**Small walking humanoid robot: product brief**

**Who and why**
- University labs, robot clubs and hobby competitors want a two-legged robot that carries its own PC, so that vision and walking software run on board.
- They buy through specialist dealers, and they open and repair their own machines.

**Goals**
- Walk on carpet and hard floors, following coloured tape by camera.
- Get up from lying, using its arms.
- Have 20 driven axes across neck, arms and legs.
- Carry 0.1 kg at each hand. No grip is needed.

**Targets**
- Volume: 100 a year.
- Standing with arms hanging: at most 440 mm high, 250 mm wide and 160 mm deep, cables included.
- Mass with battery: at most 2.7 kg.
- Supply: 7.4 V, 45 W on average, 0.4 hours per charge.
- Battery changed without tools.

**Must connect to**
- USB-A plugs (12 × 4.5 mm), a DE-15 monitor plug and an RJ45 network plug, with the covers on.

**Safety and duty**
- One button stops all driven movement while the PC keeps running. Releasing it must not restart movement.
- The robot will topple from standing onto carpet, often, and should walk on afterwards.
- Indoor use, 5 to 35 °C, dry, with carpet fluff.

**Service**
- An owner with small screwdrivers can replace any drive.

**Price position**
- Premium. Performance and repair come before cost, but tooling must suit the volume.

**Making**
- We assemble, wire and test in house, with a small machine shop.
- Regional suppliers offer moulding, casting, CNC machining, sheet work, printing, rubber goods, springs, plating, painting and circuit assembly. Catalogue parts are welcome.

## Design

**1. What the legs must carry**

I plan for 2.4 kg, or 23.5 N. The worst walking case is one bent leg. I make thigh and shank 80 mm each. At 60° of knee bend the knee stands 80 × sin 30° = 40 mm off the load line, which asks 23.5 × 0.040 = 0.94 N·m.

Each axis is one bought servo driving its link directly, so an owner can change it alone. The strong class gives 1.1 N·m steady and 2.8 at stall. The light class gives 0.35 and 0.9, so it can't hold that knee.

- Legs: six strong servos each.
- Shoulder pitch: strong. A quarter of the weight on one hand, 188 mm from the axis, asks 5.9 × 0.188 = 1.1 N·m when the robot pushes itself up.
- Shoulder roll and elbow: light. An arm held out with 0.1 kg needs about 0.98 × 0.164 + 0.08 for its own weight = 0.24 N·m.
- Neck pan and tilt: light, in a lower case.

That makes 14 strong and 6 light servos, 1.2 kg together, or half the robot.

**2. Two axes in one block**

Hip, ankle and shoulder each need pitch and roll. With a separate fork per servo, the case corner sweeps 31.6 mm. Two sheets and half the next case then put the axes about 44.6 mm apart. I stack the two servos crosswise, with the axes 20 mm apart. With separate forks, hip pitch would lie at least 10 + 44.6 = 54.6 mm below the yaw yoke's web, not 26.5, and ankle pitch as high above the sole, not 23. The robot would stand about 450 mm high, over the limit.

Hip pitch is the upper axis of its block and ankle pitch the lower one of its own. This leaves 160 mm between them; the other way up leaves 120 mm.

**3. Standing on one foot**

Each foot is 72 × 112 mm, with its middle 13 mm outside the roll axis. The feet are 6 mm apart. The rubber pad starts 7.5 mm from the robot's midline, so a small sideways shift brings the weight over one foot.

- Weight at the pad's outer edge: 23.5 × 0.0445 = 1.05 N·m on ankle roll, just under the steady 1.1. At the brief's 2.7 kg it would be 1.18, for moments only.
- Weight at the heel edge: 23.5 × 0.060 = 1.4 N·m on ankle pitch, for moments only.
- Hip roll: about 1.9 kg acts 36 mm inboard, 0.67 N·m.

**4. Keeping load off the servo shafts**

Fifteen joints have a second bearing opposite the horn: an acetal bush on a stainless sleeve. It has 0.4 mm of end play each way, so a bent fork needn't be exact.

Hip yaw has no room for a fork. On one foot 1.9 kg acts about 46 mm from its axis. A 32 mm acetal ring between pelvis and yoke takes 18.6 × 46 / 16 = 53 N at its edge and leaves the shaft a pull of 35 N. A picked shim removes the play. The other three joints, shoulder pitch and neck pan, hang on the servos' own bearings.

**5. Links from folded sheet**

The links are 1.52 mm aluminium 5052-H32. Nylon of equal bending stiffness would be about 5 mm thick and add some 7 mm to the width of every fork. Milled forks would be mostly chips. Sheet needs no tooling of its own for 31 shapes and 39 pieces per robot.

The forks' horn ends are half rings with five screws, open on one side, so a link slides onto a horn that is already fitted.

**6. Packing the torso**

A 100 × 72 mm PC board just fits between side plates 102 mm apart inside. Laid flat, it would cut through the battery or the neck servo, which leave less than 10 mm between them. It stands in the back, with its monitor and network sockets and two of its four USB sockets in wells of the back cover. The motion, power and inertial boards stand in front, behind the chest cover.

The PC closes the back, the boards close the front and the hips turn below, so the battery enters from the left. The 78 × 18 × 52 mm pack slides through a window in the side plate onto a fixed plug. A hook-and-loop strap holds it. The left arm is raised first.

The head tilts 50° down, which aims the camera at the floor about 0.3 m ahead.

**7. Power and stopping**

The pack holds 7.4 × 3 = 22.2 Wh; 45 W for 0.4 h uses 18 Wh. With every servo at its steady current the rail takes 14 × 1.0 + 6 × 0.4 = 16.4 A. PC and logic bring the pack to 19.7 A, under its 30 A rating and the 25 A fuse.

A jammed strong servo draws 2.9 A. A self-resetting fuse for it trips at 2.8 A, so in a cold robot it might not open and the servo could burn. One for a light servo holds only 0.38 A in the warm torso, less than the steady 0.4 A. So each servo socket needs an electronic fuse, which isn't in the model yet. It must open when 1.5 times the steady current lasts for 2 s: 1.5 A for a strong servo, 0.6 A for a light one. With a hot winding and the pack down to 6.4 V, a jam still draws about 1.9 or 0.8 A. In 2 s a jammed strong servo takes up 2.9 × 7.4 × 2 = 43 J, which I estimate warms 3 g of winding by 37 °C. Once open, it must close only at the next start.

The stop button cuts the servo rail only. A latch keeps it off after release, until the PC asks for a start. There are no brakes, so a stopped robot sinks down. That saves mass but stays open: the buyer must still be asked whether sinking is safe enough, or the legs need brakes.

**8. Leads across moving joints**

Each servo has its own three-wire lead to one of two socket columns on the motion board. Five leads per leg cross the hip in two braided loops and are tied on the link of the servo they serve. Camera and tilt leads make one wide turn behind the neck.

**Making**

- Brackets: laser-cut, bent and drilled where needed, tumbled, anodised. Inside radius equals thickness; threads are press-in nuts.
- Covers and face: sintered PA12, painted, 1.6 mm walls. Eight shapes at 100 to 200 a year don't justify moulds.
- Battery sleeve: sintered PA12, tumbled.
- Bushes, sleeves, thrust rings: turned from bar.
- Sole pads and speaker ring: cut from rubber sheet.
- Three circuit boards: FR4, assembled outside.
- Bought: servos, horns, PC, camera, fan, speaker, pack, plug, switches, fasteners.

**Assembly and service**

1. Centre the servos, press in the nuts and build the six crossed blocks.
2. Build feet, shanks and legs; build arms and head separately, clipping the head's leads in place before its helmet goes on.
3. Stand yaw servos and battery sleeve on the pelvis, then add the board plate and plug in the three leads behind it. Add side plates with their shoulder blocks, and top plate.
4. Hang the legs and set the head.
5. Lay and tie the leads of legs, head and torso, moving each joint through its range.
6. Fit PC, back cover and battery, then arms with their leads, chest cover and shoulder caps.

Taking off the chest cover reaches all 20 servo sockets.

**Check against the brief**

- Height: met, 392 of 440 mm.
- Width: met, 224 of 250 mm over the shoulder caps, with the arms straight down.
- Depth: met, about 140 of 160 mm from toe to neck cable.
- Mass: 2.4 kg planned, 2.7 allowed. Not shown until parts, boards and leads are summed and the robot is weighed.
- 20 axes: met.
- 0.1 kg per hand: met, 0.24 of 0.35 N·m at shoulder roll.
- 7.4 V: met. 0.4 h at 45 W: shown only for a new, warm pack, 18 of 22.2 Wh; the average draw, an aged pack and one at 5 °C are to be tested.
- Tool-free battery change: met, by strap and push-in plug.
- Sockets with covers on: met, in wells of 35 × 17 mm for monitor, 17 × 26 for network and 42 × 12 for two USB plugs.
- Stop and restart rule: to be tested on the finished circuit.
- Drive replacement with small screwdrivers: missed. Cross-head and 2 mm hex drivers undo the screws, but most leads have cable ties that must be cut and renewed. Before release, ties that open and close by hand must replace them, with slots and tabs in the brackets to suit. Still to be found is a tie that holds the leads in a fall and whose lock clears the swinging links.
- Walking, tape following and getting up: to be tested.
- Toppling, up to 2.4 × 9.81 × 0.2 = 4.7 J: to be tested.
- 5 to 35 °C: to be tested. I estimate the PC's converter at 120 °C in 45 °C air, against a limit of 150 °C.
- Carpet fluff: not shown. The fan's 3 mm inlet slots have no filter; whether they need one is to be tested.
- Price: not costed.

Weak spots:

- Deep crouches on one leg are for seconds only. Past about 110° of knee bend the knee draws over 1.5 A, and its electronic fuse would open after 2 s, so the controller must limit them.
- At the ends of hip roll and pitch together, I estimate that the thigh loop bends on 5.5 mm, where 7 is usual. A longer loop or tighter hip limits must mend that before release.
- The neck cable stands behind the back cover and can be hit in a backward fall. At the ends of pan and tilt together I estimate that it bends on 13 mm, half of what such cable is usually given. It needs a guard, and a wider turn or less neck travel.
- The electronic fuses' settings come from rated currents and an estimated winding. That they open on a lasting jam, cold or warm, but not on steady load or a hard step, is to be tested on the finished circuit.
- A hanging arm rolled inward meets the thigh, and straight down its hand can brush the hip cables. So the controller allows a hanging arm no inward roll, and swings it past the hip only at 19° or more, where the robot is wider than when standing.

The model still lacks the hand-opened ties with their slots and tabs, the neck cable's guard and the changes that ease the tight bends of thigh loop and neck cable, and has self-resetting servo fuses where the electronic ones must go.

design.py (build123d, millimetres) builds the pieces and their assembly, and ends with product, the parts list, where each made piece names the folder of its shop programs. Its other words: bodies: what moves as one, the first standing still; joins: how the copies of a body hold; joints: a tree, each at 0 in the pose drawn; order: each copy with the way it comes from, and how far; show: about six seconds of the product at work; yearly: how many are made in a year; spec: the ratings, loads, sizes and flows of such a product; drives: what moves each axis; tools: tool points with their payload; balances: it walks, flies, swims or balances; harnesses: wires and cables with their ends, holds and runs, cut to length. Part 1 of 3:

FILE: design.py
"""Robovie-PC: a walking humanoid with 20 servo axes, a PC in its back and a camera in its head."""
import math
from collections import defaultdict, namedtuple

from build123d import *


# ---- Skeleton of the upright robot. It faces -y, and its left is +x.
TOP_Z = 324  # top of the torso
SIDE_X = 52.5  # outside of the side plates
NECK_Y, TILT_Z = 3, 350
SHOULDER_Y, SHOULDER_Z = 7, 306
UPPER_ARM, ELBOW_OUT = 70, 3
LEG_X, LEG_Y = 36, -6  # hip yaw axis
ANKLE_Z, SHANK, THIGH = 26, 80, 80
KNEE_Z = ANKLE_Z + SHANK
HIP_Z = KNEE_Z + THIGH

NECK_POSE = {"neck pan": 0, "neck tilt": 15}
LIMB_POSE = {  # left, right
    "shoulder pitch": (12, -28), "shoulder roll": (20, 19), "elbow": (14, 9),
    "hip yaw": (0, 0), "hip roll": (9, -5), "hip pitch": (-63, -2), "knee": (69, 17),
    "ankle pitch": (-9, -15), "ankle roll": (-4, 10),
}

# ---- Sheet, walls and holes
T = 1.52  # bracket sheet
R = T  # inside bend radius
RELIEF = 1.6
BEND_SLOT = 11  # eases a bend, and lets a short cheek give
SPARE_HOLE = 1.6
WALL = 1.6  # covers
M2, M3 = 2, 3
M2_CLEAR, M3_CLEAR, M2_SINK, M3_SINK = 2.2, 3.2, 4.5, 6.7
M2_WIDE = 2.4  # for a screw beyond a bend
NUT_HOLE, NUT_D, NUT_H, NUT_SHANK = 3, 4.5, 2, 0.9  # M2 press-in nut
PILOT, PILOT_DEPTH, BOSS = 1.6, 5.2, 5.4  # for 2 mm tapping screws
M3_PILOT = 2.4

# ---- Servo: axis z, output toward +z, the case's long end toward +x
SERVO_L, SERVO_W = 40, 20
SERVO_END = 10  # axis to the near end
SERVO_MID = SERVO_L / 2 - SERVO_END
SERVO_H, NECK_SERVO_H = 38, 34
LUG_H = 1.2
HALF, NECK_HALF = SERVO_H / 2 + LUG_H, NECK_SERVO_H / 2 + LUG_H  # middle of the case to its mounting bosses
FORK_PLAY = 0.2  # on each side of a servo in a bent fork, until the screws draw the cheeks in
FORK, NECK_FORK = HALF + FORK_PLAY, NECK_HALF + FORK_PLAY
LUG_NEAR, LUG_FAR, LUG_Y = -5.5, 25.5, 7  # mounting bosses
LUGS = [(x, y) for x in (LUG_NEAR, LUG_FAR) for y in (-LUG_Y, LUG_Y)]
LUG_DEPTH = 5.5
EAR = 2.7  # metal round a screw's centre
COLLAR_R, IDLER_BOSS_R = 5, 4.5
SPLINE_D, SPLINE_TEETH, SPLINE_TOP = 5.9, 25, 4.6  # 25T servo spline
HORN_UP, HORN_T, HORN_R, HUB_R = 5, 2.5, 10.5, 5  # HORN_UP: bosses to the horn's face
HORN_PCR, HORN_HOLES = 8, 8
HORN_SEAT = SPLINE_TOP + 1  # under the centre screw
IDLER_UP, IDLER_BOSS, IDLER_PILOT = 4, 3.6, 1  # IDLER_UP: bosses to the link's inner face
HORN_FACE, IDLER_FACE = HALF + HORN_UP, HALF + IDLER_UP
LINK_MID = (IDLER_FACE - HORN_FACE) / 2
IDLER_EYE = 8
BUSH_BORE, BUSH_SEAT, BUSH_PRESS, BUSH_FLANGE, BUSH_FLANGE_T = 5, 8, 0.08, 10.5, 0.8
SLEEVE_PLAY = 0.14  # pressing the bush in closes its bore, and leaves 0.06
END_PLAY, IDLER_THREAD = IDLER_UP - IDLER_BOSS, 7  # a bent link may be this much too narrow or too wide
SLEEVE_L = IDLER_PILOT + T + BUSH_FLANGE_T + 2 * END_PLAY
RING_D, RING_BORE, RING_RECESS, RING_STEP = 32, 21.2, 23, 2.2  # thrust ring
SHIM_BORE, SHIM_T = 22, 0.3  # DIN 988; a thickness from 0.1 to 0.5 is picked that leaves the ring no play
RING_H, RING_SEAT = HORN_UP - T - SHIM_T, RING_D / 2 + 0.5
LEAD_IN = 0.3
SERVO_KINDS = {  # name, half height, grams, steady and stall torque in N m, degrees a second, steady amps
    "Strong": ("robot servo VS-S281J, metal gears, ball bearings, 7.4 V, 2.8 N m, 0.14 s per 60 deg, 180 deg", HALF, 68, 1.1, 2.8, 430, 1.0),
    "Light": ("robot servo VS-S092J, 7.4 V, 0.9 N m, 0.11 s per 60 deg, 180 deg", HALF, 42, 0.35, 0.9, 545, 0.4),
    "Neck": ("low-profile robot servo, 7.4 V, 0.9 N m, 0.11 s per 60 deg, 180 deg", NECK_HALF, 40, 0.35, 0.9, 545, 0.4),
}

# ---- Cross block: pitch servo on top of the roll servo, origin between them, x outward
STACK = SERVO_W / 2  # each axis from the block's middle
BLOCK_LUG = LUG_FAR - SERVO_MID
LOW_LUG, HIGH_LUG = STACK - LUG_Y, STACK + LUG_Y
ANKLE_TAB, BLOCK_TAB = (27, 10.5), 4.4  # tie tab for the two servos' leads: x and z of its tie, and its width
HIP_TAB = (28, -4)  # y and z: the hip's is bent to the rear, out of the hanging hand's way
CAP_SEATS = {(BLOCK_LUG, HALF, -HIGH_LUG): (0, 1, 0), (HALF, BLOCK_LUG, HIGH_LUG): (1, 0, 0)}  # a free boss of each servo
CAP_GRIP = 2
TOP_CLIP, BACK_CLIP, CLIP_BORES = (0, -6), (-14, 11), {"Large": 4, "Small": 2.4}  # at the shoulders
CAP_RIB = (3, -16)
CAP_TOP = [(-19.5, 28.5), (2, 30.5), (25, 30.5)]
CAP_SIDE = [(32.5, 5), (34, -20)]
CAP_CROWN, CAP_FALL, CAP_EDGE, CAP_CORNER, CAP_BLEND = 2, 4.5, 6, 12, 4

# ---- Arm
ARM_IN, ARM_OUT = -3.5, 29.5
HOLDER_UP = 11  # elbow axis to the holder's web
ARM_WEB = UPPER_ARM - HOLDER_UP - 2 * T
ARM_SCREWS = [(u, y) for u in (3, 23) for y in (-11, 11)]
ARM_SPARES, HOLDER_SPARE = [(27, y) for y in (-17, 0, 17)], 17.5
ARM_TIE = (8, -34)
HAND_BACK, HAND_FROM, HAND_TO = 23, -32, -81
FLAP_AT, FLAP_L, FLAP_W, FLAP_ANGLE = -86, 20, 30, 55
WRIST = [(-0.5, -14, 3), (-5, -8), (8.5, 5), (20.5, -23, 6), (20.5, -29)]
PALM = [(-4.5, -55, 3), (-6, -34, 20), (-4.5, -25, 10)]
THUMB = [(20.5, -83), (21, -95, 2.5), (14, -95, 2.5), (10, -60, 9)]
MITTEN = [(20.5, -83), (20.5, -92, 4), (5, -91, 6), (3, -70, 8)]

# ---- Leg
YOKE_UP = 46.5  # roll axis to the hip yoke's web
YOKE_IN, YOKE_OUT = -4, 24
LINK_HALF = 10  # half width of the thigh's cheeks
BAR_Y, BAR_TOP, BAR_LOW, BAR_FOOT = -13, -39, -53, -58  # the thigh's cross bar
THIGH_TIE = (2, -40)
SHIN_Y, SHIN_TOP, SHIN_FOLD, SHIN_LOW = -18.5, 12, -6, -46
SHANK_TIE = (-5, -43)
KNEE_SCREWS = [(x, z) for x in (-11, 11) for z in (3, -19)]
KNEE_COVER_SCREWS = [4, -13]
KNEE_ROWS = [(-24, 26, 2.5, 6.5), (0, 27, 4, 11), (27, 26.5, 3, 8)]  # z, half width, depth at side and middle
KNEE_ARCH = (20, 25)  # top edge at the sides and in the middle
TIE_SLOT, TIE_BAR = (2, 4), 4

# ---- Foot
PAD_T, SOLE_T = 1, 1.9
SOLE_Z = PAD_T + SOLE_T
FOOT_OUT, FOOT_W, TOE, HEEL, LIP_Z = 13, 72, -60, 52, 10  # FOOT_OUT: roll axis to the foot's middle
ANKLE_DROP = ANKLE_Z + 2 * STACK - SOLE_Z - T
TOE_SCREW, HEEL_SCREW = (10, -18.5), (7, 16)  # the front nuts stand wide of the ankle's prong
FOOT_SCREWS = [(side * x, y) for side in (-1, 1) for x, y in (TOE_SCREW, HEEL_SCREW)]
NUT_EAR = 4  # metal round the outer front nut's centre
FOOT_COVER_SCREWS = [(x, y) for x in (-19, 19) for y in (-43, 37)]
FOOT_COVER_H, FOOT_SKIRT, FOOT_WELL = 12, 5, (57, 57)

# ---- Torso
PELVIS_Z = HIP_Z - 2 * STACK + YOKE_UP + T + HORN_UP  # top of the pelvis plate
FRONT_Y, REAR_Y = -34, 44
DECK_X, FLANGE_X = 49, 40.5
WINDOW_FRONT, WINDOW_REAR, WINDOW_TOP, WINDOW_LINTEL = -25, 28, 282, 277  # in the side plates, lower over the battery
TOP_FLANGE = (-16, 28)
BRACE_Z, BRACE_H, BRACE_X = 290, 14, SIDE_X - T - 0.3  # board plate and PC plate back the side plates under the shoulders
SIDE_TOP_SCREWS = [(44, -9), (44, 22)]
SIDE_FOOT_SCREWS = [(44, -29.5), (44, 34)]
DECK_WINDOWS = [(-39.5, -25), (30.5, 39.5)]
DECK_WINDOW_Y, DECK_SLIT = (-14, 14), -20
DECK_SPARES = [(32, 17.5), (32, 23), (28.5, 39.5)]
DECK_TIE = (37, 18)  # tie slots for the arm leads
NECK_SLOT, NECK_TIE, NECK_SLANT = (-6, 32), (9, 38.5), 20
SPEAKER_Y, SPEAKER_D, SPEAKER_H, SPEAKER_RIM, SPEAKER_SCREW_X = -26, 36, 5.5, 1.2, 21.3
SPEAKER_BASKET, SPEAKER_TAGS = 3.5, 11.25
SPEAKER_SPACER = 2  # squeezes the rubber ring by a fifth
SWITCH_X, SWITCH_Y, SWITCH_D, SWITCH_L = 31, -28, 8, 11
CHEST_ROWS = [(205, 55.5, 8, 17.5), (250, 56, 10.5, 21), (285, 54, 11, 21.5), (326, 50, 9, 17)]  # z, half width, depth at side and middle
CHEST_EDGE, CHEST_LIP = 4, 4
CHEST_SCREWS = [(-29.5, 227), (-29.5, 309)]
BACK_ROWS = [(219, 50, 7, 11), (276, 52, 10, 16), (323, 50, 8, 12)]
BACK_SCREWS = [(x, z) for x in (-38, 38) for z in (234, 297)]

# ---- Inside the torso
BOARD_Y, BOARD_X = -19.5, 38  # front face and half width of the board plate
HIP_TIE, TIE_TAB, HIP_SCALLOP = (44, 238), 6, 2.5  # tie tabs for the legs' leads, and their room in the windows' edges
BRACE_TIE = (44, BRACE_Z)  # for the arms' leads
BOARD_FOOT_SCREWS = [(-17, -29.5), (17, -29.5)]
BOARD_TOP_SCREWS = [(-43, -27), (43, -27)]
PCB_T, STANDOFF = 1.6, 5
BOARDS = {  # middle (x, z), size, holes
    "Motion board": ((0, 250.5), (78, 57), [(x, y) for x in (-35, 35) for y in (-24.5, 24.5)]),
    "Power board": ((-11, 295.5), (56, 30), [(x, y) for x in (-24, 24) for y in (-11, 11)]),
    "Inertial board": ((29, 294), (20, 27), [(-6, -10), (6, 10)]),
}
LEG_JOINTS = ["hip roll", "hip pitch", "knee", "ankle pitch", "ankle roll"]
ARM_JOINTS = ["shoulder pitch", "shoulder roll", "elbow"]
SOCKET_X, SOCKET_PITCH = 26.5, 5.2  # JST EH: a column for each side on the motion board's front, behind the chest cover
SOCKETS = {joint: (side * SOCKET_X, SOCKET_PITCH * (4.5 - row)) for hand, side, neck in (("left", 1, "neck pan"), ("right", -1, "neck tilt"))
           for row, joint in enumerate([neck, *[f"{hand} {name}" for name in (*ARM_JOINTS, "hip yaw", *LEG_JOINTS)]])}
SOCKET_REFS = {joint: f"J{k}" for k, joint in enumerate(SOCKETS, 1)}
LINK_SOCKET, INLET_X = (0, 21.5), -15.5  # on the backs of the motion board and the power board
BATTERY, BATTERY_X, BATTERY_Y = (78, 18, 52), 11.5, 15  # it slides in through the left window
TRAY_WALL, TRAY_FLOOR, TRAY_END, TRAY_PLAY, TRAY_MOUTH = 1.3, 2, 6, 0.3, 31
BATTERY_Z = PELVIS_Z + TRAY_FLOOR
TRAY_SCREWS = [(-30, 16), (16, 16), (-BATTERY_X, -16)]  # in ears, so that no head lies under the pack
TENON_T, TENON_H, TENON_X, TENON_Z = 5, 8, SIDE_X + 0.5, 283.5  # the tray's top is tenoned into both side plates
TENON_Y = BATTERY_Y + BATTERY[1] / 2 + TRAY_PLAY + TRAY_WALL - TENON_T / 2
XT60, XT60_NOSE, XT60_DEPTH, XT60_PIN, XT60_PITCH = (8.2, 15.6), (6.6, 14), 7.5, 3.5, 7.2  # shroud, nose and contacts of the XT60 pair
DOCK_Z, DOCK_FLANGE, DOCK_T, DOCK_PITCH, DOCK_L, DOCK_EXIT = 34, (16, 34), 2.5, 25, 22, 17.5  # XT60E-M panel plug
STRAP_W, STRAP_T, STRAP_BAR, STRAP_SLOT = 10, 1, 3, 2.5
STRAP_EYE = (BATTERY[2] + 1.6, BATTERY[2] + 4)  # underside and top of the strap's bar on the tray
RIBBON_L, RIBBON_T = 30, 0.4
PC_SIZE, PC_Z, PC_STANDOFF = (100, 72), 276, 15  # Pico-ITX
PC_HOLES = [(x, y) for x in (-46.5, 46.5) for y in (-32.5, 32.5)]
PC_Y = REAR_Y - PC_STANDOFF - PCB_T
PC_HEADER, PC_HEADER_H, PC_INLET = (12, 5.5), 6, (7.9, 8.5, 9.4)  # JST PH headers, and the JST VH of the supply
PC_HEADERS = {"supply": (-40, 24, PC_INLET), "camera": (-22, 20, (*PC_HEADER, PC_HEADER_H))}  # on its front: x, height above its middle, size
LINK_HEADER, FAN_HEADER, BUTTON_HEADER = (-19, 7), (14, -28), (-38, 20)
VGA, VGA_FLANGE, VGA_PITCH = (-21, -28), (30.8, 12.5), 25  # DE-15 monitor socket
LAN, LAN_SHELL, LAN_PLUG = (32.5, -27), (16, 14), (11.9, 6.9)  # RJ45
PC_BUTTON = (-38, -6)
PC_TOP_SCREWS = [(-44.5, 36), (44.5, 36)]
PC_FOOT_SCREWS = [(-28, PELVIS_Z + 7.5), (28, PELVIS_Z + 7.5)]
USB_X, USB_PLUG, USB_SHELL = (-36, 36), (4.5, 12), (7, 14.5)  # USB-A, in the top plate, for sticks up to 25 high
REAR_USB, REAR_USB_WELL = (10, 29), (42, 12)  # two more for cables, in the back, where the head can't reach them
LAMP_X, LAMP_LENS = (-21, 21), (7, 12)  # power and disk lamps, under the head
USB_Y = PC_Y + PCB_T + USB_SHELL[1] / 2
FAN, FAN_T, FAN_PITCH, FAN_BORE = 30, 10, 24, 27.6

# ---- Head, from the tilt axis
NECK_HORN, NECK_IDLER = NECK_HALF + HORN_UP, NECK_HALF + IDLER_UP
NECK_DROP, NECK_DEPTH = TILT_Z - TOP_Z - HORN_UP, 12
HEAD_Y, HEAD_TOP, HEAD_TAIL = -12, 31, 20  # head bracket
HEAD_CLIP, HEAD_CLIP_WAY = (9, 9), (-0.4, 0, -1)  # on the tilt servo's back, close to both neck axes
HELMET_SCREWS = [(-5, 14), (5, 14)]
FACE_SCREWS = [(-6, 0), (6, 0)]
LENS_Z, LENS_D, LENS_HOLDER, CAMERA_PITCH, SPACER = 14, 9.5, 10.5, 20, 3  # an M8 x 0.5 board lens
HELMET_ROWS = [  # z, front, rear, half width
    (3, -29, 30, 26), (12, -29, 33, 26), (21, -28.5, 36.5, 26), (28, -26.5, 39.5, 25.5),
    (34, -23, 42, 24.5), (38.5, -19, 43, 23), (43, -13.5, 43, 20.5)]
HELMET_WIDEST, HELMET_RIM, HELMET_SLOPE = -2, 14, 15
CROWN_Y, CROWN_Z, CROWN_R = 18, 42, 210
BROW_Y, BROW_Z, BROW_SLOPE = -14, 39.5, 25
JAW_ROWS = [(-9.5, 4, 4.5), (-4, 12.5, 10.5), (1, 17.5, 14), (6.5, 20, 16)]  # z, half width, depth
JAW_RIM, JAW_DISH = 1.6, 1.2
VISOR = (23, 18, 11)


# ======== Features that several pieces share
def outline(*corners, mode=Mode.ADD):
    """A closed outline in the open sketch; a third number rounds its corner."""
    with BuildSketch() as figure:
        Polygon(*[c[:2] for c in corners], align=None)
        for c in corners:
            if len(c) > 2:
                fillet(figure.vertices().sort_by_distance((c[0], c[1], 0))[0], c[2])
    add(figure.sketch, mode=mode)


def panel(u0, u1, v0, v1, radius=0, mode=Mode.ADD):
    rounding = (radius,) if radius else ()
    outline(*[(*c, *rounding) for c in ((u0, v0), (u1, v0), (u1, v1), (u0, v1))], mode=mode)


def holes(centres, diameter):
    with Locations(*centres):
        Circle(diameter / 2, mode=Mode.SUBTRACT)


def bend(start, end, first, second, t=T):
    """A right-angle bend, inside radius t, on the inside corner from start to end; its legs run toward first and second."""
    start, end, first, second = map(Vector, (start, end, first, second))
    with BuildSketch(Plane(start + (first + second) * t, x_dir=-first, z_dir=first.cross(second))) as quarter:
        Circle(2 * t)
        Circle(t, mode=Mode.SUBTRACT)
        Rectangle(3 * t, 3 * t, align=Align.MIN, mode=Mode.INTERSECT)
    extrude(quarter.sketch, amount=(end - start).length, dir=(end - start).normalized())


def horn_eye(centre, opening):
    """The half ring with five screw holes that slides onto a horn's hub."""
    with Locations(Pos(*centre) * Rot(Z=opening)):
        Circle(HORN_PCR - 1, mode=Mode.SUBTRACT)
        Rectangle(2 * HORN_R, 2 * HORN_PCR, align=(Align.MIN, Align.CENTER), mode=Mode.SUBTRACT)
        SlotArc(Edge.make_circle(HORN_PCR, start_angle=90, end_angle=270), 2 * EAR)
        with PolarLocations(HORN_PCR, 5, 90, 180, endpoint=True):
            Circle(M2_CLEAR / 2, mode=Mode.SUBTRACT)


def horn_seat(centre, count=4):
    """A pilot hole for a horn's hub, with screw holes round it."""
    with Locations(centre):
        Circle(HUB_R + 0.15, mode=Mode.SUBTRACT)
        with PolarLocations(HORN_PCR, count, 45):
            Circle(M2_CLEAR / 2, mode=Mode.SUBTRACT)


def idler_eye(centre):
    with Locations(centre):
        Circle(IDLER_EYE)
        Circle(BUSH_SEAT / 2, mode=Mode.SUBTRACT)


def tie_bridge(centre):
    """Two slots for a cable tie."""
    with Locations(centre), GridLocations(TIE_BAR + TIE_SLOT[0], 0, 2, 1):
        SlotOverall(TIE_SLOT[1], TIE_SLOT[0], rotation=90, mode=Mode.SUBTRACT)


def tie_tab(root, tie, z, width):
    """The corners of a tab that a lead is tied along; its head keeps the tie on."""
    edge = [(root, 0), (tie + 1.5, 0), (tie + 1.5, 1.2, 0.5), (tie + 3, 1.2, 0.7)]
    return [(x, z + side * (width / 2 + rise), *radius) for side in (-1, 1) for x, rise, *radius in edge[::-side]]


def slotted_bend(start, end, first, second):
    """A fork's bend, with a slot along its middle."""
    start, end = Vector(start), Vector(end)
    land = (end - start).normalized() * ((end - start).length - BEND_SLOT) / 2
    bend(start, start + land, first, second)
    bend(end - land, end, first, second)


def stirrup_bends(u0, u1, height):
    """The two bends between a link's web and the cheeks that reach back to horn and idler."""
    toward = (0, 0, -math.copysign(1, height))
    bend((u0, -HORN_FACE, height), (u1, -HORN_FACE, height), (0, 1, 0), toward)
    bend((u0, IDLER_FACE, height), (u1, IDLER_FACE, height), (0, -1, 0), toward)


def servo_tab(side, end, z):
    """A tab of a cross bracket, bent round onto one boss of the pitch servo."""
    root, tip = end * (HALF - R), end * (BLOCK_LUG - EAR)
    with BuildSketch(Plane.YZ.offset(side * FORK)) as tab:
        outline((root, z - EAR), (tip, z - EAR, 1.5), (tip, z + EAR, 1.5), (root, z + EAR))
        holes([(end * BLOCK_LUG, z)], M2_WIDE)
    extrude(tab.sketch, amount=T, dir=(side, 0, 0))
    bend((side * FORK, end * HALF, z - EAR), (side * FORK, end * HALF, z + EAR), (-side, 0, 0), (0, -end, 0))


def crowned(rows, corner, inset=0):
    """A cover's body: its open back on y = 0, its crowned front toward -y. With an inset, the room inside it."""
    with BuildPart() as body:
        for z, half, side, middle in rows:
            half, side, middle, back = half - inset, inset - side, inset - middle, inset
            with BuildSketch(Plane.XY.offset(z)) as section:
                with BuildLine():
                    Polyline((-half, side), (-half, back), (half, back), (half, side))
                    ThreePointArc((half, side), (0, middle), (-half, side))
                make_face()
                fillet(section.vertices().group_by(Axis.Y)[0], corner - inset)
        loft()
    return body.part


def slab(z0, z1, mode):
    with Locations((0, 0, (z0 + z1) / 2)):
        Box(200, 200, z1 - z0, mode=mode)


def other_hand(piece):
    with BuildPart() as mirrored:
        add(mirror(piece, Plane.YZ, mode=Mode.PRIVATE))
    return mirrored.part


UPWARD = (Align.CENTER, Align.CENTER, Align.MIN)
DOWNWARD = (Align.CENTER, Align.CENTER, Align.MAX)


# ======== Joints
def make_cross_front():
    flat = FORK - R
    with BuildPart() as bracket:
        with BuildSketch(Plane.XZ.offset(HALF)):  # the fork lets the pitch servo's lead out
            outline((-flat, -LOW_LUG - EAR, 1.5), (flat, -LOW_LUG - EAR, 2.5), (flat, LOW_LUG + EAR), (9.5, LOW_LUG + EAR, 3),
                    (9.5, HIGH_LUG - EAR, 3), (flat, HIGH_LUG - EAR), (flat, HIGH_LUG + EAR), (9, HIGH_LUG + EAR, 6),
                    (-2, LOW_LUG + EAR, 4), (-flat, LOW_LUG + EAR))
            holes([(-SERVO_MID, -STACK)], 2 * COLLAR_R + 1.4)
            holes([(-BLOCK_LUG, -LOW_LUG), (BLOCK_LUG, -LOW_LUG)], M2_CLEAR)
        extrude(amount=T)
        for side, z in ((-1, LOW_LUG), (1, LOW_LUG), (1, HIGH_LUG)):
            servo_tab(side, -1, z)
    return bracket.part


def make_cross_front_mirrored():
    return other_hand(make_cross_front())


def make_cross_back(tie=None):
    flat = FORK - R
    with BuildPart() as bracket:
        with BuildSketch(Plane.XZ.offset(-HALF)):
            panel(-flat, flat, -LOW_LUG - EAR, HIGH_LUG + EAR, 2)
            if tie:
                outline(*tie_tab(BLOCK_LUG, *tie, BLOCK_TAB))
            holes([(-SERVO_MID, -STACK), (SERVO_MID, -STACK)], 2 * IDLER_BOSS_R + 1.6)
            holes([(-BLOCK_LUG, -LOW_LUG), (BLOCK_LUG, -LOW_LUG)], M2_CLEAR)
        extrude(amount=-T)
        for side in (-1, 1):
            servo_tab(side, 1, LOW_LUG)
    return bracket.part


def make_left_hip_back():
    (tie, z), back = HIP_TAB, HALF + T
    low, high = z - BLOCK_TAB / 2, z + BLOCK_TAB / 2
    plain = make_cross_back()
    with BuildPart() as bracket:
        add(plain)
        with BuildSketch(Plane.XZ.offset(-HALF)):
            outline((BLOCK_LUG, -LOW_LUG - EAR), (BLOCK_LUG + 1, low), (FORK - R, low), (FORK - R, high))
        extrude(amount=-T)
        bend((FORK, back, low), (FORK, back, high), (-1, 0, 0), (0, 1, 0))
        with BuildSketch(Plane.YZ.offset(FORK)):
            outline(*tie_tab(back + R, tie, z, BLOCK_TAB))
        extrude(amount=T)
    return bracket.part


def make_right_hip_back():
    return other_hand(make_left_hip_back())


def make_right_ankle_back():  # the ankle's block is turned over
    return make_cross_back(ANKLE_TAB)


def make_left_ankle_back():
    return other_hand(make_right_ankle_back())


def make_idler_bush():
    with BuildPart() as bush:
        Cylinder(BUSH_FLANGE / 2, BUSH_FLANGE_T, align=UPWARD)
        Cylinder((BUSH_SEAT + BUSH_PRESS) / 2, T, align=DOWNWARD)
        chamfer(bush.edges().group_by(Axis.Z)[0], LEAD_IN)
        Hole(BUSH_BORE / 2)
    return bush.part


def make_idler_sleeve():
    with BuildPart() as sleeve:
        Cylinder((BUSH_BORE - SLEEVE_PLAY) / 2, SLEEVE_L, align=UPWARD)
        chamfer(sleeve.edges().group_by(Axis.Z)[0], LEAD_IN)
        Hole(M3_CLEAR / 2)
    return sleeve.part


def make_thrust_ring():  # carries the body's weight past the yaw servo's shaft
    with BuildPart() as ring:
        Cylinder(RING_D / 2, RING_H, align=UPWARD)
        chamfer(ring.edges().group_by(Axis.Z)[-1], LEAD_IN)
        with Locations((0, 0, RING_H)):
            CounterBoreHole(RING_BORE / 2, RING_RECESS / 2, RING_H - RING_STEP)
    return ring.part


# ======== Arms
def make_left_upper_arm():
    low = R - ARM_WEB
    with BuildPart() as arm:
        with BuildSketch(Plane.XZ.offset(HORN_FACE)):
            outline((ARM_IN, low), (ARM_OUT, low), (ARM_OUT - 2, -24, 12), (7.5, 6.5), (ARM_IN, -6))
            horn_eye((0, 0), 135)
        extrude(amount=T)
        with BuildSketch(Plane.XZ.offset(-IDLER_FACE)):
            outline((ARM_IN, low), (ARM_OUT, low), (ARM_OUT - 2, -31, 12), (6, 4.5), (ARM_IN, 0))
            idler_eye((0, 0))
            tie_bridge(ARM_TIE)
        extrude(amount=-T)
        with BuildSketch(Plane.XY.offset(-ARM_WEB)):
            panel(ARM_IN, ARM_OUT, R - HORN_FACE, IDLER_FACE - R)
            holes(ARM_SCREWS, NUT_HOLE)
            holes(ARM_SPARES, SPARE_HOLE)
        extrude(amount=-T)
        stirrup_bends(ARM_IN, ARM_OUT, -ARM_WEB)
        with Locations(((ARM_IN + ARM_OUT) / 2, R - HORN_FACE, low)):  # slot that eases the front bend
            Box(BEND_SLOT, 2 * (T + R), 2 * (T + R), align=(Align.CENTER, Align.MAX, Align.MAX), mode=Mode.SUBTRACT)
    return arm.part


def make_right_upper_arm():
    return other_hand(make_left_upper_arm())


def make_elbow_holder():
    u0, u1 = LUG_NEAR - EAR, LUG_FAR + EAR
    with BuildPart() as holder:
        with BuildSketch(Plane.XY.offset(HOLDER_UP)):
            panel(u0, u1, R - FORK, FORK - R)
            holes([(u - ELBOW_OUT, y) for u, y in ARM_SCREWS], M2_CLEAR)
        extrude(amount=T)
        for end in (-1, 1):
            with BuildSketch(Plane.XZ.offset(-end * FORK)):
                outline((u0, HOLDER_UP - R), (u0, LUG_Y - EAR - 0.5, 2), (u1, LUG_Y - EAR - 0.5, 2), (u1, HOLDER_UP - R))
                holes([(0, 0)], 2 * COLLAR_R + 1.4)
                holes([(LUG_NEAR, LUG_Y), (LUG_FAR, LUG_Y)], M2_WIDE)
                holes([(HOLDER_SPARE, LUG_Y)], SPARE_HOLE)
            extrude(amount=-end * T)
            slotted_bend((u0, end * FORK, HOLDER_UP), (u1, end * FORK, HOLDER_UP), (0, -end, 0), (0, 0, -1))
    return holder.part


def make_left_hand():
    fold = [(HAND_BACK - R, HAND_FROM), (HAND_BACK - R, HAND_TO)]
    y0, y1, f0, f1 = R - HORN_FACE, IDLER_FACE - R, LINK_MID - FLAP_W / 2, LINK_MID + FLAP_W / 2
    knuckle = Axis((HAND_BACK - R, 0, FLAP_AT), (0, 1, 0))
    with BuildPart() as hand:
        with BuildSketch(Plane.XZ.offset(HORN_FACE)):
            outline(*WRIST, *fold, *THUMB, *PALM)
            horn_eye((0, 0), 135)
        extrude(amount=T)
        with BuildSketch(Plane.XZ.offset(-IDLER_FACE)):
            outline(WRIST[0], (-5, -5), (6.5, 4), *WRIST[3:], *fold, *MITTEN, *PALM)
            idler_eye((0, 0))
        extrude(amount=-T)
        with BuildSketch(Plane.YZ.offset(HAND_BACK)):
            outline((y0, HAND_FROM), (y0, HAND_TO), (f0, FLAP_AT + 2), (f0, FLAP_AT), (f1, FLAP_AT), (f1, FLAP_AT + 2), (y1, HAND_TO), (y1, HAND_FROM))
        extrude(amount=T)
        for y, inward in ((-HORN_FACE, 1), (IDLER_FACE, -1)):
            bend((HAND_BACK, y, HAND_FROM), (HAND_BACK, y, HAND_TO), (-1, 0, 0), (0, inward, 0))
        with BuildSketch(Plane.XY.offset(FLAP_AT)):  # the fingers curl inward
            panel(HAND_BACK, HAND_BACK + T, f0, f1)
        revolve(axis=knuckle, revolution_arc=FLAP_ANGLE)
        with BuildSketch(Plane.YZ.offset(HAND_BACK), mode=Mode.PRIVATE) as fingers:
            outline((f0, FLAP_AT), (f0, FLAP_AT - FLAP_L, 10), (f1, FLAP_AT - FLAP_L, 10), (f1, FLAP_AT))
        extrude(fingers.sketch.rotate(knuckle, FLAP_ANGLE), amount=T)
    return hand.part


def make_right_hand():
    return other_hand(make_left_hand())


def cap_body(inset):
    front, rear = inset - HALF - T, HALF + T + WALL - inset
    with BuildPart() as body:
        for y, drop, fall in ((front, CAP_CROWN + inset, 1 + inset), ((front + rear) / 2, inset, inset), (rear, CAP_CROWN + inset, CAP_FALL + inset)):
            (x0, z0), (x1, z1), (x2, z2) = CAP_TOP
            (x3, z3), (x4, z4) = CAP_SIDE
            inner, corner, tip = (x0 - inset, z0 - fall), (x2 - drop, z2 - fall), (x4 - drop, z4 - inset)
            with BuildSketch(Plane.XZ.offset(-y)):
                with BuildLine():
                    ThreePointArc(inner, (x1, z1 - drop), corner)
                    ThreePointArc(corner, (x3 - drop, z3), tip)
                    Polyline(tip, (inner[0], tip[1]), inner)
                make_face()
        loft()
        ends = body.faces().filter_by(Plane.XZ).edges()
        fillet([e for e in ends if e.center().X > x0 + 1 and e.center().Z > z4 + 1], CAP_EDGE - inset)
        fillet(body.edges().sort_by_distance((x2, 0, z2))[0], CAP_BLEND - inset)  # crown into flank
    return body.part


def make_left_shoulder_cap():
    edge, top, (inner, _), (tip_x, tip_z) = HALF + 2.8, SERVO_W + 0.8, CAP_TOP[0], CAP_SIDE[-1]
    below = [(edge, top, 2), (edge, tip_z + 8, 2), (tip_x + 2, tip_z - 1.5), (inner - 3, tip_z - 1.5)]
    seats = [Plane(at, z_dir=way).location for at, way in CAP_SEATS.items()]
    with BuildPart() as cap:
        add(cap_body(0))
        with BuildPart(mode=Mode.SUBTRACT):
            add(cap_body(WALL))
            with Locations((*CAP_RIB, SERVO_W)):  # ribs pass a fall's knock on to the servo
                Box(22, WALL, 15, align=UPWARD, mode=Mode.SUBTRACT)
            with Locations((SERVO_L / 2, -8, -STACK)):
                Box(20, WALL, 16, align=(Align.MIN, Align.CENTER, Align.CENTER), mode=Mode.SUBTRACT)
            with Locations(*seats):
                Cylinder(3.4, 20, align=UPWARD, mode=Mode.SUBTRACT)
        with BuildSketch():  # the inner corners are round in plan
            panel(inner + 0.1, 2 * tip_x, -HORN_FACE, HORN_FACE, CAP_CORNER)
        extrude(amount=2 * HALF, both=True, mode=Mode.INTERSECT)
        with BuildSketch(Plane.XZ):  # the front is open round the servos
            outline((inner - 3, top + 4), (inner + 8, top, 8), *below)
        extrude(amount=2 * HALF, mode=Mode.SUBTRACT)
        with BuildSketch(Plane.XZ):  # the back clears the idler and a screw's head, and lets the elbow's lead out
            outline((inner - 3, top + 2.5), (-9.5, top + 2.5, 2), (-9.5, 12, 3), (11, 12, 6), (BLOCK_LUG + 2.5, 0, 4),
                    (BLOCK_LUG + 2.5, -LOW_LUG - 2, 2), (11, -12, 2), (11, tip_z - 1.5), below[-1])
        extrude(amount=-2 * HALF, mode=Mode.SUBTRACT)
        with Locations(*seats):
            Cylinder(1.2, 2 * CAP_GRIP, mode=Mode.SUBTRACT)
            with Locations((0, 0, CAP_GRIP)):
                Cylinder(2.1, 20, align=UPWARD, mode=Mode.SUBTRACT)
    return cap.part


def make_right_shoulder_cap():
    return other_hand(make_left_shoulder_cap())


# ======== Legs
def make_left_hip_yoke():
    top = YOKE_UP - R
    with BuildPart() as yoke:
        with BuildSketch(Plane.XZ.offset(HORN_FACE)):
            outline((YOKE_IN, top), (YOKE_IN, 6), (6.5, -7.5), (YOKE_OUT, 10, 8), (YOKE_OUT, top))
            horn_eye((0, 0), 225)
        extrude(amount=T)
        with BuildSketch(Plane.XZ.offset(-IDLER_FACE)):  # waisted, to pass the roll servo's lead
            outline((YOKE_IN, top), (YOKE_IN, 0), (7.5, 0), (9, 27, 8), (YOKE_OUT, 37, 3), (YOKE_OUT, top))
            idler_eye((0, 0))
        extrude(amount=-T)
        with BuildSketch(Plane.XY.offset(YOKE_UP)):
            panel(YOKE_IN, YOKE_OUT, R - HORN_FACE, IDLER_FACE - R)
            with Locations((SERVO_MID, 0)):
                Circle(RING_SEAT)
            horn_seat((SERVO_MID, 0))
        extrude(amount=T)
        stirrup_bends(YOKE_IN, YOKE_OUT, YOKE_UP)
    return yoke.part


def make_right_hip_yoke():
    return other_hand(make_left_hip_yoke())


def make_left_thigh():
    fold = [(-LINK_HALF, BAR_FOOT - 3), (BAR_Y + R, BAR_FOOT), (BAR_Y + R, BAR_TOP), (-LINK_HALF, BAR_TOP + 3)]
    x0, x1, waist = R - HORN_FACE, IDLER_FACE - R, IDLER_EYE - 0.5
    with BuildPart() as thigh:
        with BuildSketch(Plane.YZ.offset(-HORN_FACE)):
            outline((-LINK_HALF, 0), (LINK_HALF, 0), (LINK_HALF, -THIGH), (-LINK_HALF, -THIGH), *fold)
            horn_eye((0, 0), 90)
            horn_eye((0, -THIGH), 270)
        extrude(amount=-T)
        with BuildSketch(Plane.YZ.offset(IDLER_FACE)):
            outline((-waist, 0), (waist, 0), (LINK_HALF, BAR_TOP, 30), (LINK_HALF, BAR_FOOT, 30), (waist, -THIGH), (-waist, -THIGH), *fold)
            idler_eye((0, 0))
            idler_eye((0, -THIGH))
            tie_bridge(THIGH_TIE)
        extrude(amount=T)
        with BuildSketch(Plane.XZ.offset(-BAR_Y)):
            outline((x0, BAR_TOP), (x0, BAR_FOOT), (x0 + 3.5, BAR_FOOT, 1), (x0 + 6, BAR_LOW, 2),
                    (x1 - 6, BAR_LOW, 2), (x1 - 3.5, BAR_FOOT, 1), (x1, BAR_FOOT), (x1, BAR_TOP))
        extrude(amount=T)
        for x, inward in ((-HORN_FACE, 1), (IDLER_FACE, -1)):
            bend((x, BAR_Y, BAR_TOP), (x, BAR_Y, BAR_FOOT), (inward, 0, 0), (0, 1, 0))
    return thigh.part


def make_right_thigh():
    return other_hand(make_left_thigh())


def make_left_shank():
    root, x0, x1 = SHIN_Y + R, R - HORN_FACE, IDLER_FACE - R
    upper = [(root, SHIN_LOW), (root, SHIN_FOLD), (-12, SHIN_FOLD - 4, 2), (-10.5, -32, 4), (7, -39, 6)]
    with BuildPart() as shank:
        with BuildSketch(Plane.YZ.offset(-HORN_FACE)):
            outline(*upper, (LINK_HALF, -SHANK), (-LINK_HALF, -SHANK), (-11, SHIN_LOW - 9, 10))
            horn_eye((0, -SHANK), 270)
        extrude(amount=-T)
        with BuildSketch(Plane.YZ.offset(IDLER_FACE)):
            outline(*upper, (IDLER_EYE - 0.5, -SHANK), (0.5 - IDLER_EYE, -SHANK), (-11, SHIN_LOW - 9, 10))
            idler_eye((0, -SHANK))
            tie_bridge(SHANK_TIE)
        extrude(amount=T)
        with BuildSketch(Plane.XZ.offset(-SHIN_Y)):
            outline((x0, SHIN_LOW), (x1, SHIN_LOW), (x1, SHIN_FOLD), (x1 - 2, SHIN_FOLD + 2), (x1 - 2, SHIN_TOP, 3),
                    (x0 + 2, SHIN_TOP, 3), (x0 + 2, SHIN_FOLD + 2), (x0, SHIN_FOLD))
            holes(KNEE_SCREWS, NUT_HOLE)
            holes([(LINK_MID, z) for z in KNEE_COVER_SCREWS], M2_CLEAR)
        extrude(amount=T)
        for x, inward in ((-HORN_FACE, 1), (IDLER_FACE, -1)):
            bend((x, SHIN_Y, SHIN_FOLD), (x, SHIN_Y, SHIN_LOW), (inward, 0, 0), (0, 1, 0))
    return shank.part


def make_right_shank():
    return other_hand(make_left_shank())


def holder_cheeks(half, web_y, near, far):
    """Two cheeks that reach from a web at web_y to the front bosses of an upright servo."""
    z0, z1 = min(near, far) - EAR, max(near, far) + EAR
    for side in (-1, 1):
        with BuildSketch(Plane.YZ.offset(side * half)) as cheek:
            outline((web_y + R, z0), (EAR - LUG_Y, z0, 2), (EAR - LUG_Y, z1, 2), (web_y + R, z1))
            holes([(0, 0)], 2 * COLLAR_R + 1.4)
            holes([(-LUG_Y, near), (-LUG_Y, far)], M2_WIDE)
        extrude(cheek.sketch, amount=T, dir=(side, 0, 0))
        slotted_bend((side * half, web_y, z0), (side * half, web_y, z1), (-side, 0, 0), (0, 1, 0))


def make_knee_holder():
    with BuildPart() as holder:
        with BuildSketch(Plane.XZ.offset(-SHIN_Y)):
            panel(R - FORK, FORK - R, -LUG_FAR - EAR, EAR - LUG_NEAR)
            holes(KNEE_SCREWS, M2_CLEAR)
            holes([(0, z) for z in KNEE_COVER_SCREWS], 6)
        extrude(amount=-T)
        holder_cheeks(FORK, SHIN_Y + T, -LUG_NEAR, -LUG_FAR)
    return holder.part


def make_knee_cover():
    low, half, corner = KNEE_ROWS[0][0], KNEE_ROWS[1][1] + 1, 2.2

    def body(inset):
        with BuildPart() as solid:
            add(crowned(KNEE_ROWS, corner, inset))
            with BuildSketch(Plane.XZ.offset(-3)):  # the arched top falls toward the front
                with BuildLine():
                    ThreePointArc((-half, KNEE_ARCH[0] - inset), (0, KNEE_ARCH[1] - inset), (half, KNEE_ARCH[0] - inset))
                    Polyline((half, KNEE_ARCH[0] - inset), (half, 40), (-half, 40), (-half, KNEE_ARCH[0] - inset))
                make_face()
            extrude(amount=20, dir=(0, -1, -0.1), mode=Mode.SUBTRACT)
            if inset:
                slab(low - 1, low + inset, Mode.SUBTRACT)
            else:
                fillet([e for e in solid.faces().sort_by(Axis.Z)[-1].edges() if e.center().Y < -0.1], 1.2)
        return solid.part

    with BuildPart() as cover:
        add(body(0))
        with BuildPart(mode=Mode.SUBTRACT):
            add(body(WALL))
            with Locations(*[Location((0, 0, z), (90, 0, 0)) for z in KNEE_COVER_SCREWS]):
                Cylinder(BOSS / 2, 30, mode=Mode.SUBTRACT)
        with Locations(*[Location((0, 0, z), (-90, 0, 0)) for z in KNEE_COVER_SCREWS]):
            Hole(PILOT / 2, PILOT_DEPTH)
    return cover.part


def make_left_foot_bracket():
    low = R - ANKLE_DROP
    with BuildPart() as bracket:
        with BuildSketch(Plane.XZ.offset(HORN_FACE)):
            outline((YOKE_IN, low), (YOKE_OUT, low), (YOKE_OUT, -10, 8), (6.5, 7.5), (YOKE_IN, -6))
            horn_eye((0, 0), 135)
        extrude(amount=T)
        with BuildSketch(Plane.XZ.offset(-IDLER_FACE)):
            outline((YOKE_IN, low), (YOKE_OUT, low), (YOKE_OUT, -30, 3), (9, -20, 8), (7.5, 0), (YOKE_IN, 0))
            idler_eye((0, 0))
        extrude(amount=-T)
        with BuildSketch(Plane.XY.offset(-ANKLE_DROP)):
            panel(YOKE_IN, YOKE_OUT, R - HORN_FACE, IDLER_FACE - R)
            with Locations((FOOT_OUT + TOE_SCREW[0], TOE_SCREW[1])):
                Circle(NUT_EAR)
            holes([(FOOT_OUT + x, y) for x, y in FOOT_SCREWS], NUT_HOLE)
        extrude(amount=-T)
        stirrup_bends(YOKE_IN, YOKE_OUT, -ANKLE_DROP)
    return bracket.part


def make_right_foot_bracket():
    return other_hand(make_left_foot_bracket())


def make_sole_plate():
    inner, y0, y1 = FOOT_W / 2 - SOLE_T, TOE + 8, HEEL - 5
    flat = inner - SOLE_T
    with BuildPart() as sole:
        with BuildSketch(Plane.XY.offset(PAD_T)):
            outline((-flat, y0), (5 - flat, TOE + 1.5, 4), (flat - 5, TOE + 1.5, 4), (flat, y0),
                    (flat, y1), (flat - 4, HEEL - 1, 3), (4 - flat, HEEL - 1, 3), (-flat, y1))
        extrude(amount=SOLE_T)
        for side in (-1, 1):  # turned-up lips stiffen the sole
            with BuildSketch(Plane.YZ.offset(side * inner)):
                outline((y0, SOLE_Z + SOLE_T), (y1, SOLE_Z + SOLE_T), (y1, LIP_Z, 3), (y0, LIP_Z, 3))
            extrude(amount=side * SOLE_T)
            bend((side * inner, y0, SOLE_Z), (side * inner, y1, SOLE_Z), (-side, 0, 0), (0, 0, 1), SOLE_T)
        with Locations(*[Location((x, y, PAD_T), (180, 0, 0)) for x, y in FOOT_SCREWS + FOOT_COVER_SCREWS]):
            CounterSinkHole(M2_CLEAR / 2, M2_SINK / 2, counter_sink_angle=90)
    return sole.part


def make_sole_pad():
    half = FOOT_W / 2 - 2 * SOLE_T - 0.7
    with BuildPart() as pad:
        with BuildSketch():
            panel(-half, half, TOE + 2.5, HEEL - 2, 10)
            holes(FOOT_SCREWS + FOOT_COVER_SCREWS, 5)
        extrude(amount=PAD_T)
    return pad.part


def make_foot_cover():
    half = FOOT_W / 2 - 2 * SOLE_T

    def body(inset):
        with BuildPart() as solid:
            for z, side, toe, heel, corner in ((-inset, 0, 0, 0, 6), (FOOT_SKIRT - inset / 3, 0, 0, 0, 6), (FOOT_COVER_H - inset, 8, 8, 6, 3.5)):
                with BuildSketch(Plane.XY.offset(z)):
                    panel(inset + side - half, half - side - inset, TOE + toe + inset, HEEL - heel - inset, corner - inset)
            loft(ruled=True)
            if not inset:
                fillet(solid.edges().group_by(Axis.Z)[-1], 3)
        return solid.part

    with BuildPart() as cover:
        add(body(0))
        with BuildPart(mode=Mode.SUBTRACT):
            add(body(WALL))
            with Locations(*FOOT_COVER_SCREWS):
                Cylinder(BOSS / 2, 3 * FOOT_COVER_H, mode=Mode.SUBTRACT)
        with BuildSketch():  # the ankle swings in this well
            with Locations((0, LINK_MID)):
                RectangleRounded(*FOOT_WELL, 2)
        extrude(amount=2 * FOOT_COVER_H, mode=Mode.SUBTRACT)
        with Locations(*FOOT_COVER_SCREWS):
            Cylinder(PILOT / 2, PILOT_DEPTH, align=UPWARD, mode=Mode.SUBTRACT)
    return cover.part


# ======== Torso
def both(points):
    return [(side * x, y) for x, y in points for side in (-1, 1)]


def make_pelvis_plate():
    wall, half = REAR_Y - T, 36
    with BuildPart() as pelvis:
        with BuildSketch(Plane.XY.offset(PELVIS_Z)):
            panel(-DECK_X, DECK_X, FRONT_Y, wall - R - 1.5, 3)
            panel(-half, half, 0, wall - R)
            with Locations(*both([(LEG_X, LEG_Y)])):
                Circle(RING_SEAT)
            holes(both([(LEG_X, LEG_Y)]), 2 * COLLAR_R + 0.4)
            holes(both([(LEG_X - x, LEG_Y + y) for x, y in LUGS] + SIDE_FOOT_SCREWS) + BOARD_FOOT_SCREWS, M2_CLEAR)
            holes([(BATTERY_X + x, BATTERY_Y + y) for x, y in TRAY_SCREWS], NUT_HOLE)
            with Locations((DECK_X - STRAP_BAR - STRAP_SLOT / 2, BATTERY_Y)):
                SlotCenterToCenter(STRAP_W, STRAP_SLOT, rotation=90, mode=Mode.SUBTRACT)
        extrude(amount=-T)
        with BuildSketch(Plane.XZ.offset(-wall)):
            outline((-half, PELVIS_Z + R), (half, PELVIS_Z + R), (half, PELVIS_Z + 11, 3), (-half, PELVIS_Z + 11, 3))
            holes(PC_FOOT_SCREWS, NUT_HOLE)
        extrude(amount=-T)
        bend((-half, wall, PELVIS_Z), (half, wall, PELVIS_Z), (0, -1, 0), (0, 0, 1))
    return pelvis.part


def make_left_side_plate():
    inner, floor, roof = SIDE_X - T, PELVIS_Z + T, TOP_Z - 2 * T
    low, high, rim, heel, (y0, y1) = floor + R, roof - R, TOP_Z - 2, REAR_Y - 4, TOP_FLANGE
    rear, z0, z1 = REAR_Y - 0.2, BRACE_Z - BRACE_H / 2, BRACE_Z + BRACE_H / 2
    scallop = [(WINDOW_FRONT - depth, HIP_TIE[1] + rise, 3) for depth, rise in ((0, -8), (HIP_SCALLOP, -5), (HIP_SCALLOP, 3), (0, 7))]
    lintel = [(0, WINDOW_TOP, 6), (10, WINDOW_LINTEL, 6), (WINDOW_REAR, WINDOW_LINTEL, 5)]
    tongue = [(rear, z0), (rear + T, z0 + 0.5, 0.5), (rear + T, z1 - 0.5, 0.5), (rear, z1)]
    with BuildPart() as plate:
        with BuildSketch(Plane.YZ.offset(inner)):
            outline((FRONT_Y, low), (WINDOW_FRONT, low), *scallop, (WINDOW_FRONT, WINDOW_TOP, 6), *lintel, (WINDOW_REAR, low),
                    (heel, low), (heel, low + 2), (rear, low + 6, 2), *tongue, (rear, rim, 2),
                    (y1 + RELIEF, rim, 1), (y1 + RELIEF, high - RELIEF, 0.7), (y1, high - RELIEF, 0.7), (y1, high),
                    (y0, high), (y0, high - RELIEF, 0.7), (y0 - RELIEF, high - RELIEF, 0.7), (y0 - RELIEF, rim, 1), (FRONT_Y, rim, 2))
            horn_seat((SHOULDER_Y, SHOULDER_Z))
            holes(CHEST_SCREWS, M2_CLEAR)
            with Locations((TENON_Y, TENON_Z)):
                RectangleRounded(TENON_T + 0.4, TENON_H + 1.5, 0.8, mode=Mode.SUBTRACT)
        extrude(amount=T)
        for z, up, a, b, nuts in ((roof, 1, y0, y1, SIDE_TOP_SCREWS), (floor, -1, FRONT_Y, WINDOW_FRONT, SIDE_FOOT_SCREWS[:1]),
                                  (floor, -1, WINDOW_REAR, heel, SIDE_FOOT_SCREWS[1:])):
            with BuildSketch(Plane.XY.offset(z)):
                outline((inner - R, a), (inner - R, b), (FLANGE_X, b, 2), (FLANGE_X, a, 2))
                holes(nuts, NUT_HOLE)
            extrude(amount=up * T)
            bend((inner, a, z), (inner, b, z), (-1, 0, 0), (0, 0, -up))
    return plate.part


def make_right_side_plate():
    return other_hand(make_left_side_plate())

def make_top_plate():
    rear, nose = REAR_Y + T, SPEAKER_Y - SPEAKER_D / 2 - 1.5
    with BuildPart() as plate:
        with BuildSketch(Plane.XY.offset(TOP_Z)):
            outline((-DECK_X, rear, 2), (-DECK_X, FRONT_Y + 1, 3), (-38, -37, 6), (-12, nose, 20), (12, nose, 20), (38, -37, 6), (DECK_X, FRONT_Y + 1, 3), (DECK_X, rear, 2))
            with BuildSketch(mode=Mode.SUBTRACT):  # loudspeaker grille
                with Locations((0, SPEAKER_Y)):
                    Circle(SPEAKER_D / 2 - 2)
                    Circle(7.5, mode=Mode.SUBTRACT)
                    Rectangle(SPEAKER_D, 16, mode=Mode.INTERSECT)
                    Rectangle(12, SPEAKER_D, mode=Mode.SUBTRACT)
                    Circle(3.75)
            for x0, x1 in DECK_WINDOWS:
                panel(x0, x1, *DECK_WINDOW_Y, 1.5, Mode.SUBTRACT)
            for x in (DECK_WINDOWS[0][0], DECK_WINDOWS[1][1] - RELIEF):
                panel(x, x + RELIEF, DECK_SLIT, 0, 0.7, Mode.SUBTRACT)
            holes(both(DECK_SPARES), SPARE_HOLE)
            with Locations(*[(x, USB_Y) for x in USB_X + LAMP_X]):
                RectangleRounded(USB_SHELL[0] + 1, USB_SHELL[1] - 0.5, 0.8, mode=Mode.SUBTRACT)
            with Locations(NECK_SLOT):
                SlotOverall(17, 8, rotation=NECK_SLANT, mode=Mode.SUBTRACT)
            tie_bridge(Pos(*NECK_TIE) * Rot(Z=90 + NECK_SLANT))
            with Locations(*both([DECK_TIE])):
                SlotOverall(TIE_SLOT[1], TIE_SLOT[0], mode=Mode.SUBTRACT)
            holes([(0, NECK_Y)], 2 * COLLAR_R + 0.4)
            holes(both([(SWITCH_X, SWITCH_Y)]), SWITCH_D + 0.2)
            holes([(x, NECK_Y + y) for x, y in LUGS] + both(SIDE_TOP_SCREWS + [(SPEAKER_SCREW_X, SPEAKER_Y)]) + BOARD_TOP_SCREWS + PC_TOP_SCREWS, M2_CLEAR)
        extrude(amount=-T)
    return plate.part


def make_speaker_clamp():
    with BuildPart() as clamp:
        with BuildSketch():
            Circle(SPEAKER_D / 2 + 0.5)
            SlotCenterToCenter(2 * SPEAKER_SCREW_X, 7)
            Circle(SPEAKER_D / 2 - 2.3, mode=Mode.SUBTRACT)
            holes(both([(SPEAKER_SCREW_X, 0)]), NUT_HOLE)
        extrude(amount=-T)
    return clamp.part


def make_speaker_ring():  # leaves the cone its stroke
    with BuildPart() as ring:
        Cylinder(SPEAKER_D / 2, PAD_T, align=DOWNWARD)
        Hole(SPEAKER_D / 2 - 2.4)
    return ring.part


def forward_flange(x0, x1, y, z, up, reach, nuts):
    """A flange with press-in nuts, bent forward from an upright plate; y and z are its inside corner."""
    with BuildSketch(Plane.XY.offset(z)) as flange:
        outline((x0, y - R), (x0, y - reach, 2), (x1, y - reach, 2), (x1, y - R))
        holes(nuts, NUT_HOLE)
    extrude(flange.sketch, amount=T, dir=(0, 0, up))
    bend((x0, y, z), (x1, y, z), (0, -1, 0), (0, 0, -up))


def on_board(name, point):
    return tuple(middle + v for middle, v in zip(BOARDS[name][0], point))


def board_holes(name):
    return [on_board(name, centre) for centre in BOARDS[name][2]]


def make_board_plate():
    floor, roof = PELVIS_Z + T, TOP_Z - 2 * T
    x0, x1 = BOARD_TOP_SCREWS[1][0] - 4, BOARD_TOP_SCREWS[1][0] + 4
    z0, z1 = BRACE_Z - BRACE_H / 2, BRACE_Z + BRACE_H / 2
    wing = [(BOARD_X, z0, 2), (BRACE_X, z0, 1), (BRACE_X, z1, 1), (43, z1 + 3, 2), (43, 312, 2)]
    edge = [(BOARD_X, floor + R), *tie_tab(BOARD_X, *HIP_TIE, TIE_TAB), *wing, (x1, 315, 2), (x1, roof - R), (x0, roof - R), (x0, 314, 2), (30, 313, 3)]
    with BuildPart() as plate:
        with BuildSketch(Plane.XZ.offset(-BOARD_Y)):
            outline(*edge, *[(-c[0], *c[1:]) for c in reversed(edge)])
            for centre, size in ((on_board("Motion board", LINK_SOCKET), (10, 16)), (on_board("Power board", (INLET_X + 0.5, 1.5)), (12, 27))):
                with Locations(centre):  # the boards' rear sockets look through
                    RectangleRounded(*size, 1.5, mode=Mode.SUBTRACT)
            panel(-28, 28, 232, 258, 4, Mode.SUBTRACT)
            for centre in both([BRACE_TIE]):
                tie_bridge(centre)
            holes([c for name in BOARDS for c in board_holes(name)], M2_CLEAR)
        extrude(amount=-T)
        forward_flange(-BOARD_X, BOARD_X, BOARD_Y, floor, -1, 14, BOARD_FOOT_SCREWS)
        for x, y in BOARD_TOP_SCREWS:
            forward_flange(x - 4, x + 4, BOARD_Y, roof, 1, 11, [(x, y)])
    return plate.part


def make_pc_plate():
    roof, half = TOP_Z - 2 * T, SIDE_X - 0.5
    x0, x1 = PC_TOP_SCREWS[1][0] - 3.5, PC_TOP_SCREWS[1][0] + 3.5
    notch = roof - R - RELIEF
    z0, z1 = BRACE_Z - BRACE_H / 2 - 1, BRACE_Z + BRACE_H / 2 + 1
    seat = [(half, z0 - 1), (BRACE_X, z0), (BRACE_X, z1), (half, z1 + 1)]  # for the side plate's tongue
    edge = [(half, PELVIS_Z, 3), *seat, (half, notch, 2), (x1, notch, 0.7), (x1, roof - R), (x0, roof - R), (x0, notch, 0.7),
            (x0 - RELIEF, notch, 0.7), (x0 - RELIEF, TOP_Z - T - 0.3, 1)]
    with BuildPart() as plate:
        with BuildSketch(Plane.XZ.offset(-REAR_Y)):
            outline(*edge, *[(-c[0], *c[1:]) for c in reversed(edge)])
            with Locations((0, PC_Z)):
                Circle(FAN_BORE / 2, mode=Mode.SUBTRACT)
                with GridLocations(FAN_PITCH, FAN_PITCH, 2, 2):
                    Circle(M3_CLEAR / 2, mode=Mode.SUBTRACT)
                holes(PC_HOLES, M3_CLEAR)
                holes([FAN_HEADER], 14)
                holes([PC_BUTTON], SWITCH_D + 0.2)
                for centres, (width, height) in (([VGA], VGA_FLANGE), ([LAN], LAN_SHELL), (both([REAR_USB]), USB_SHELL[::-1])):
                    with Locations(*centres):
                        RectangleRounded(width + 1, height + 1, 1, mode=Mode.SUBTRACT)
            holes(PC_FOOT_SCREWS, M2_CLEAR)
            holes(BACK_SCREWS, NUT_HOLE)
        extrude(amount=-T)
        for x, y in PC_TOP_SCREWS:
            forward_flange(x - 3.5, x + 3.5, REAR_Y, roof, 1, 12, [(x, y)])
    return plate.part


def make_battery_tray():
    """A sleeve that leads the pack onto its plug. The origin is the middle of the pack's underside."""
    length, thick, height = BATTERY
    end, inside, roof = -length / 2 - DOCK_T, thick / 2 + TRAY_PLAY, height + TRAY_PLAY
    half, bar = inside + TRAY_WALL, TRAY_MOUTH - STRAP_BAR
    left, right = TENON_X - BATTERY_X, -TENON_X - BATTERY_X
    low, high = TENON_Z - TENON_H / 2 - BATTERY_Z, TENON_Z + TENON_H / 2 - BATTERY_Z
    with BuildPart() as tray:
        with BuildSketch(Plane.XZ):
            outline((end - TRAY_END, -TRAY_FLOOR), (TRAY_MOUTH, -TRAY_FLOOR), (TRAY_MOUTH, STRAP_EYE[1]), (bar - 6, STRAP_EYE[1], 2),
                    (bar - 10, roof + TRAY_WALL, 2), (end - TRAY_END, roof + TRAY_WALL, 2))
        extrude(amount=half, both=True)
        with BuildSketch(Plane.XZ.offset(-half)):  # an arm to each side plate takes the pack's weight in a fall
            outline((bar - 30, roof), (TRAY_MOUTH, roof), (TRAY_MOUTH, roof + 1), (TRAY_MOUTH + 3, roof + 2, 3), (left - 3.2, low, 1.5), (left, low), (left, high), (bar - 3, high, 6))
            outline((end, roof - 8), (end - TRAY_END, roof - 8), (right + 4, low, 2), (right, low), (right, high), (end - TRAY_END, high, 4), (end + 3, roof))
        extrude(amount=TENON_T)
        with BuildSketch(Plane.YZ.offset(bar - STRAP_SLOT - 1)):  # a gusset keeps the open mouth square
            outline((-half, roof + TRAY_WALL), (half, roof + TRAY_WALL), (half, high - 3), (half - TENON_T, high - 3), (-half, STRAP_EYE[1]))
        extrude(amount=-2.5)
        tips = tray.faces().sort_by(Axis.X)
        chamfer(tips[0].edges() + tips[-1].edges(), 0.6)
        with BuildSketch(Plane.YZ.offset(end)):
            panel(-inside, inside, 0, roof, 1)
        extrude(amount=length, mode=Mode.SUBTRACT)
        for x, flare in ((TRAY_MOUTH - 4, 0), (TRAY_MOUTH, 1)):  # lead-in
            with BuildSketch(Plane.YZ.offset(x)):
                panel(-inside - flare / 2, inside + flare / 2, -flare, roof + flare, 1)
        loft(mode=Mode.SUBTRACT)
        with BuildSketch(Plane.XZ):  # the strap's way round its bar
            panel(bar - STRAP_SLOT, bar, height, STRAP_EYE[1])
            panel(bar, TRAY_MOUTH, height, STRAP_EYE[0])
        extrude(amount=STRAP_W / 2 + 0.5, both=True, mode=Mode.SUBTRACT)
        with BuildSketch(Plane.XZ), Locations(((end + TRAY_MOUTH) / 2, height / 2)), GridLocations(31, 22, 2, 2):  # vents
            RectangleRounded(25, 16, 6)
        extrude(amount=half, both=True, mode=Mode.SUBTRACT)
        with BuildSketch(Plane.YZ.offset(end)):
            with Locations((0, DOCK_Z)):
                RectangleRounded(XT60[0] + 2.6, XT60[1] + 2.6, 1)
                with GridLocations(0, DOCK_PITCH, 1, 2):
                    Circle(M3_PILOT / 2)
            with Locations((0, 8.5)):  # a finger pushes the pack off its plug
                Circle(8)
        extrude(amount=-TRAY_END, mode=Mode.SUBTRACT)
        with BuildSketch(Plane.XY.offset(-TRAY_FLOOR)):
            for x, y in TRAY_SCREWS:
                SlotCenterPoint((x, y / 2), (x, y), 10)
            holes(TRAY_SCREWS, M2_WIDE)
        extrude(amount=WALL)
    return tray.part
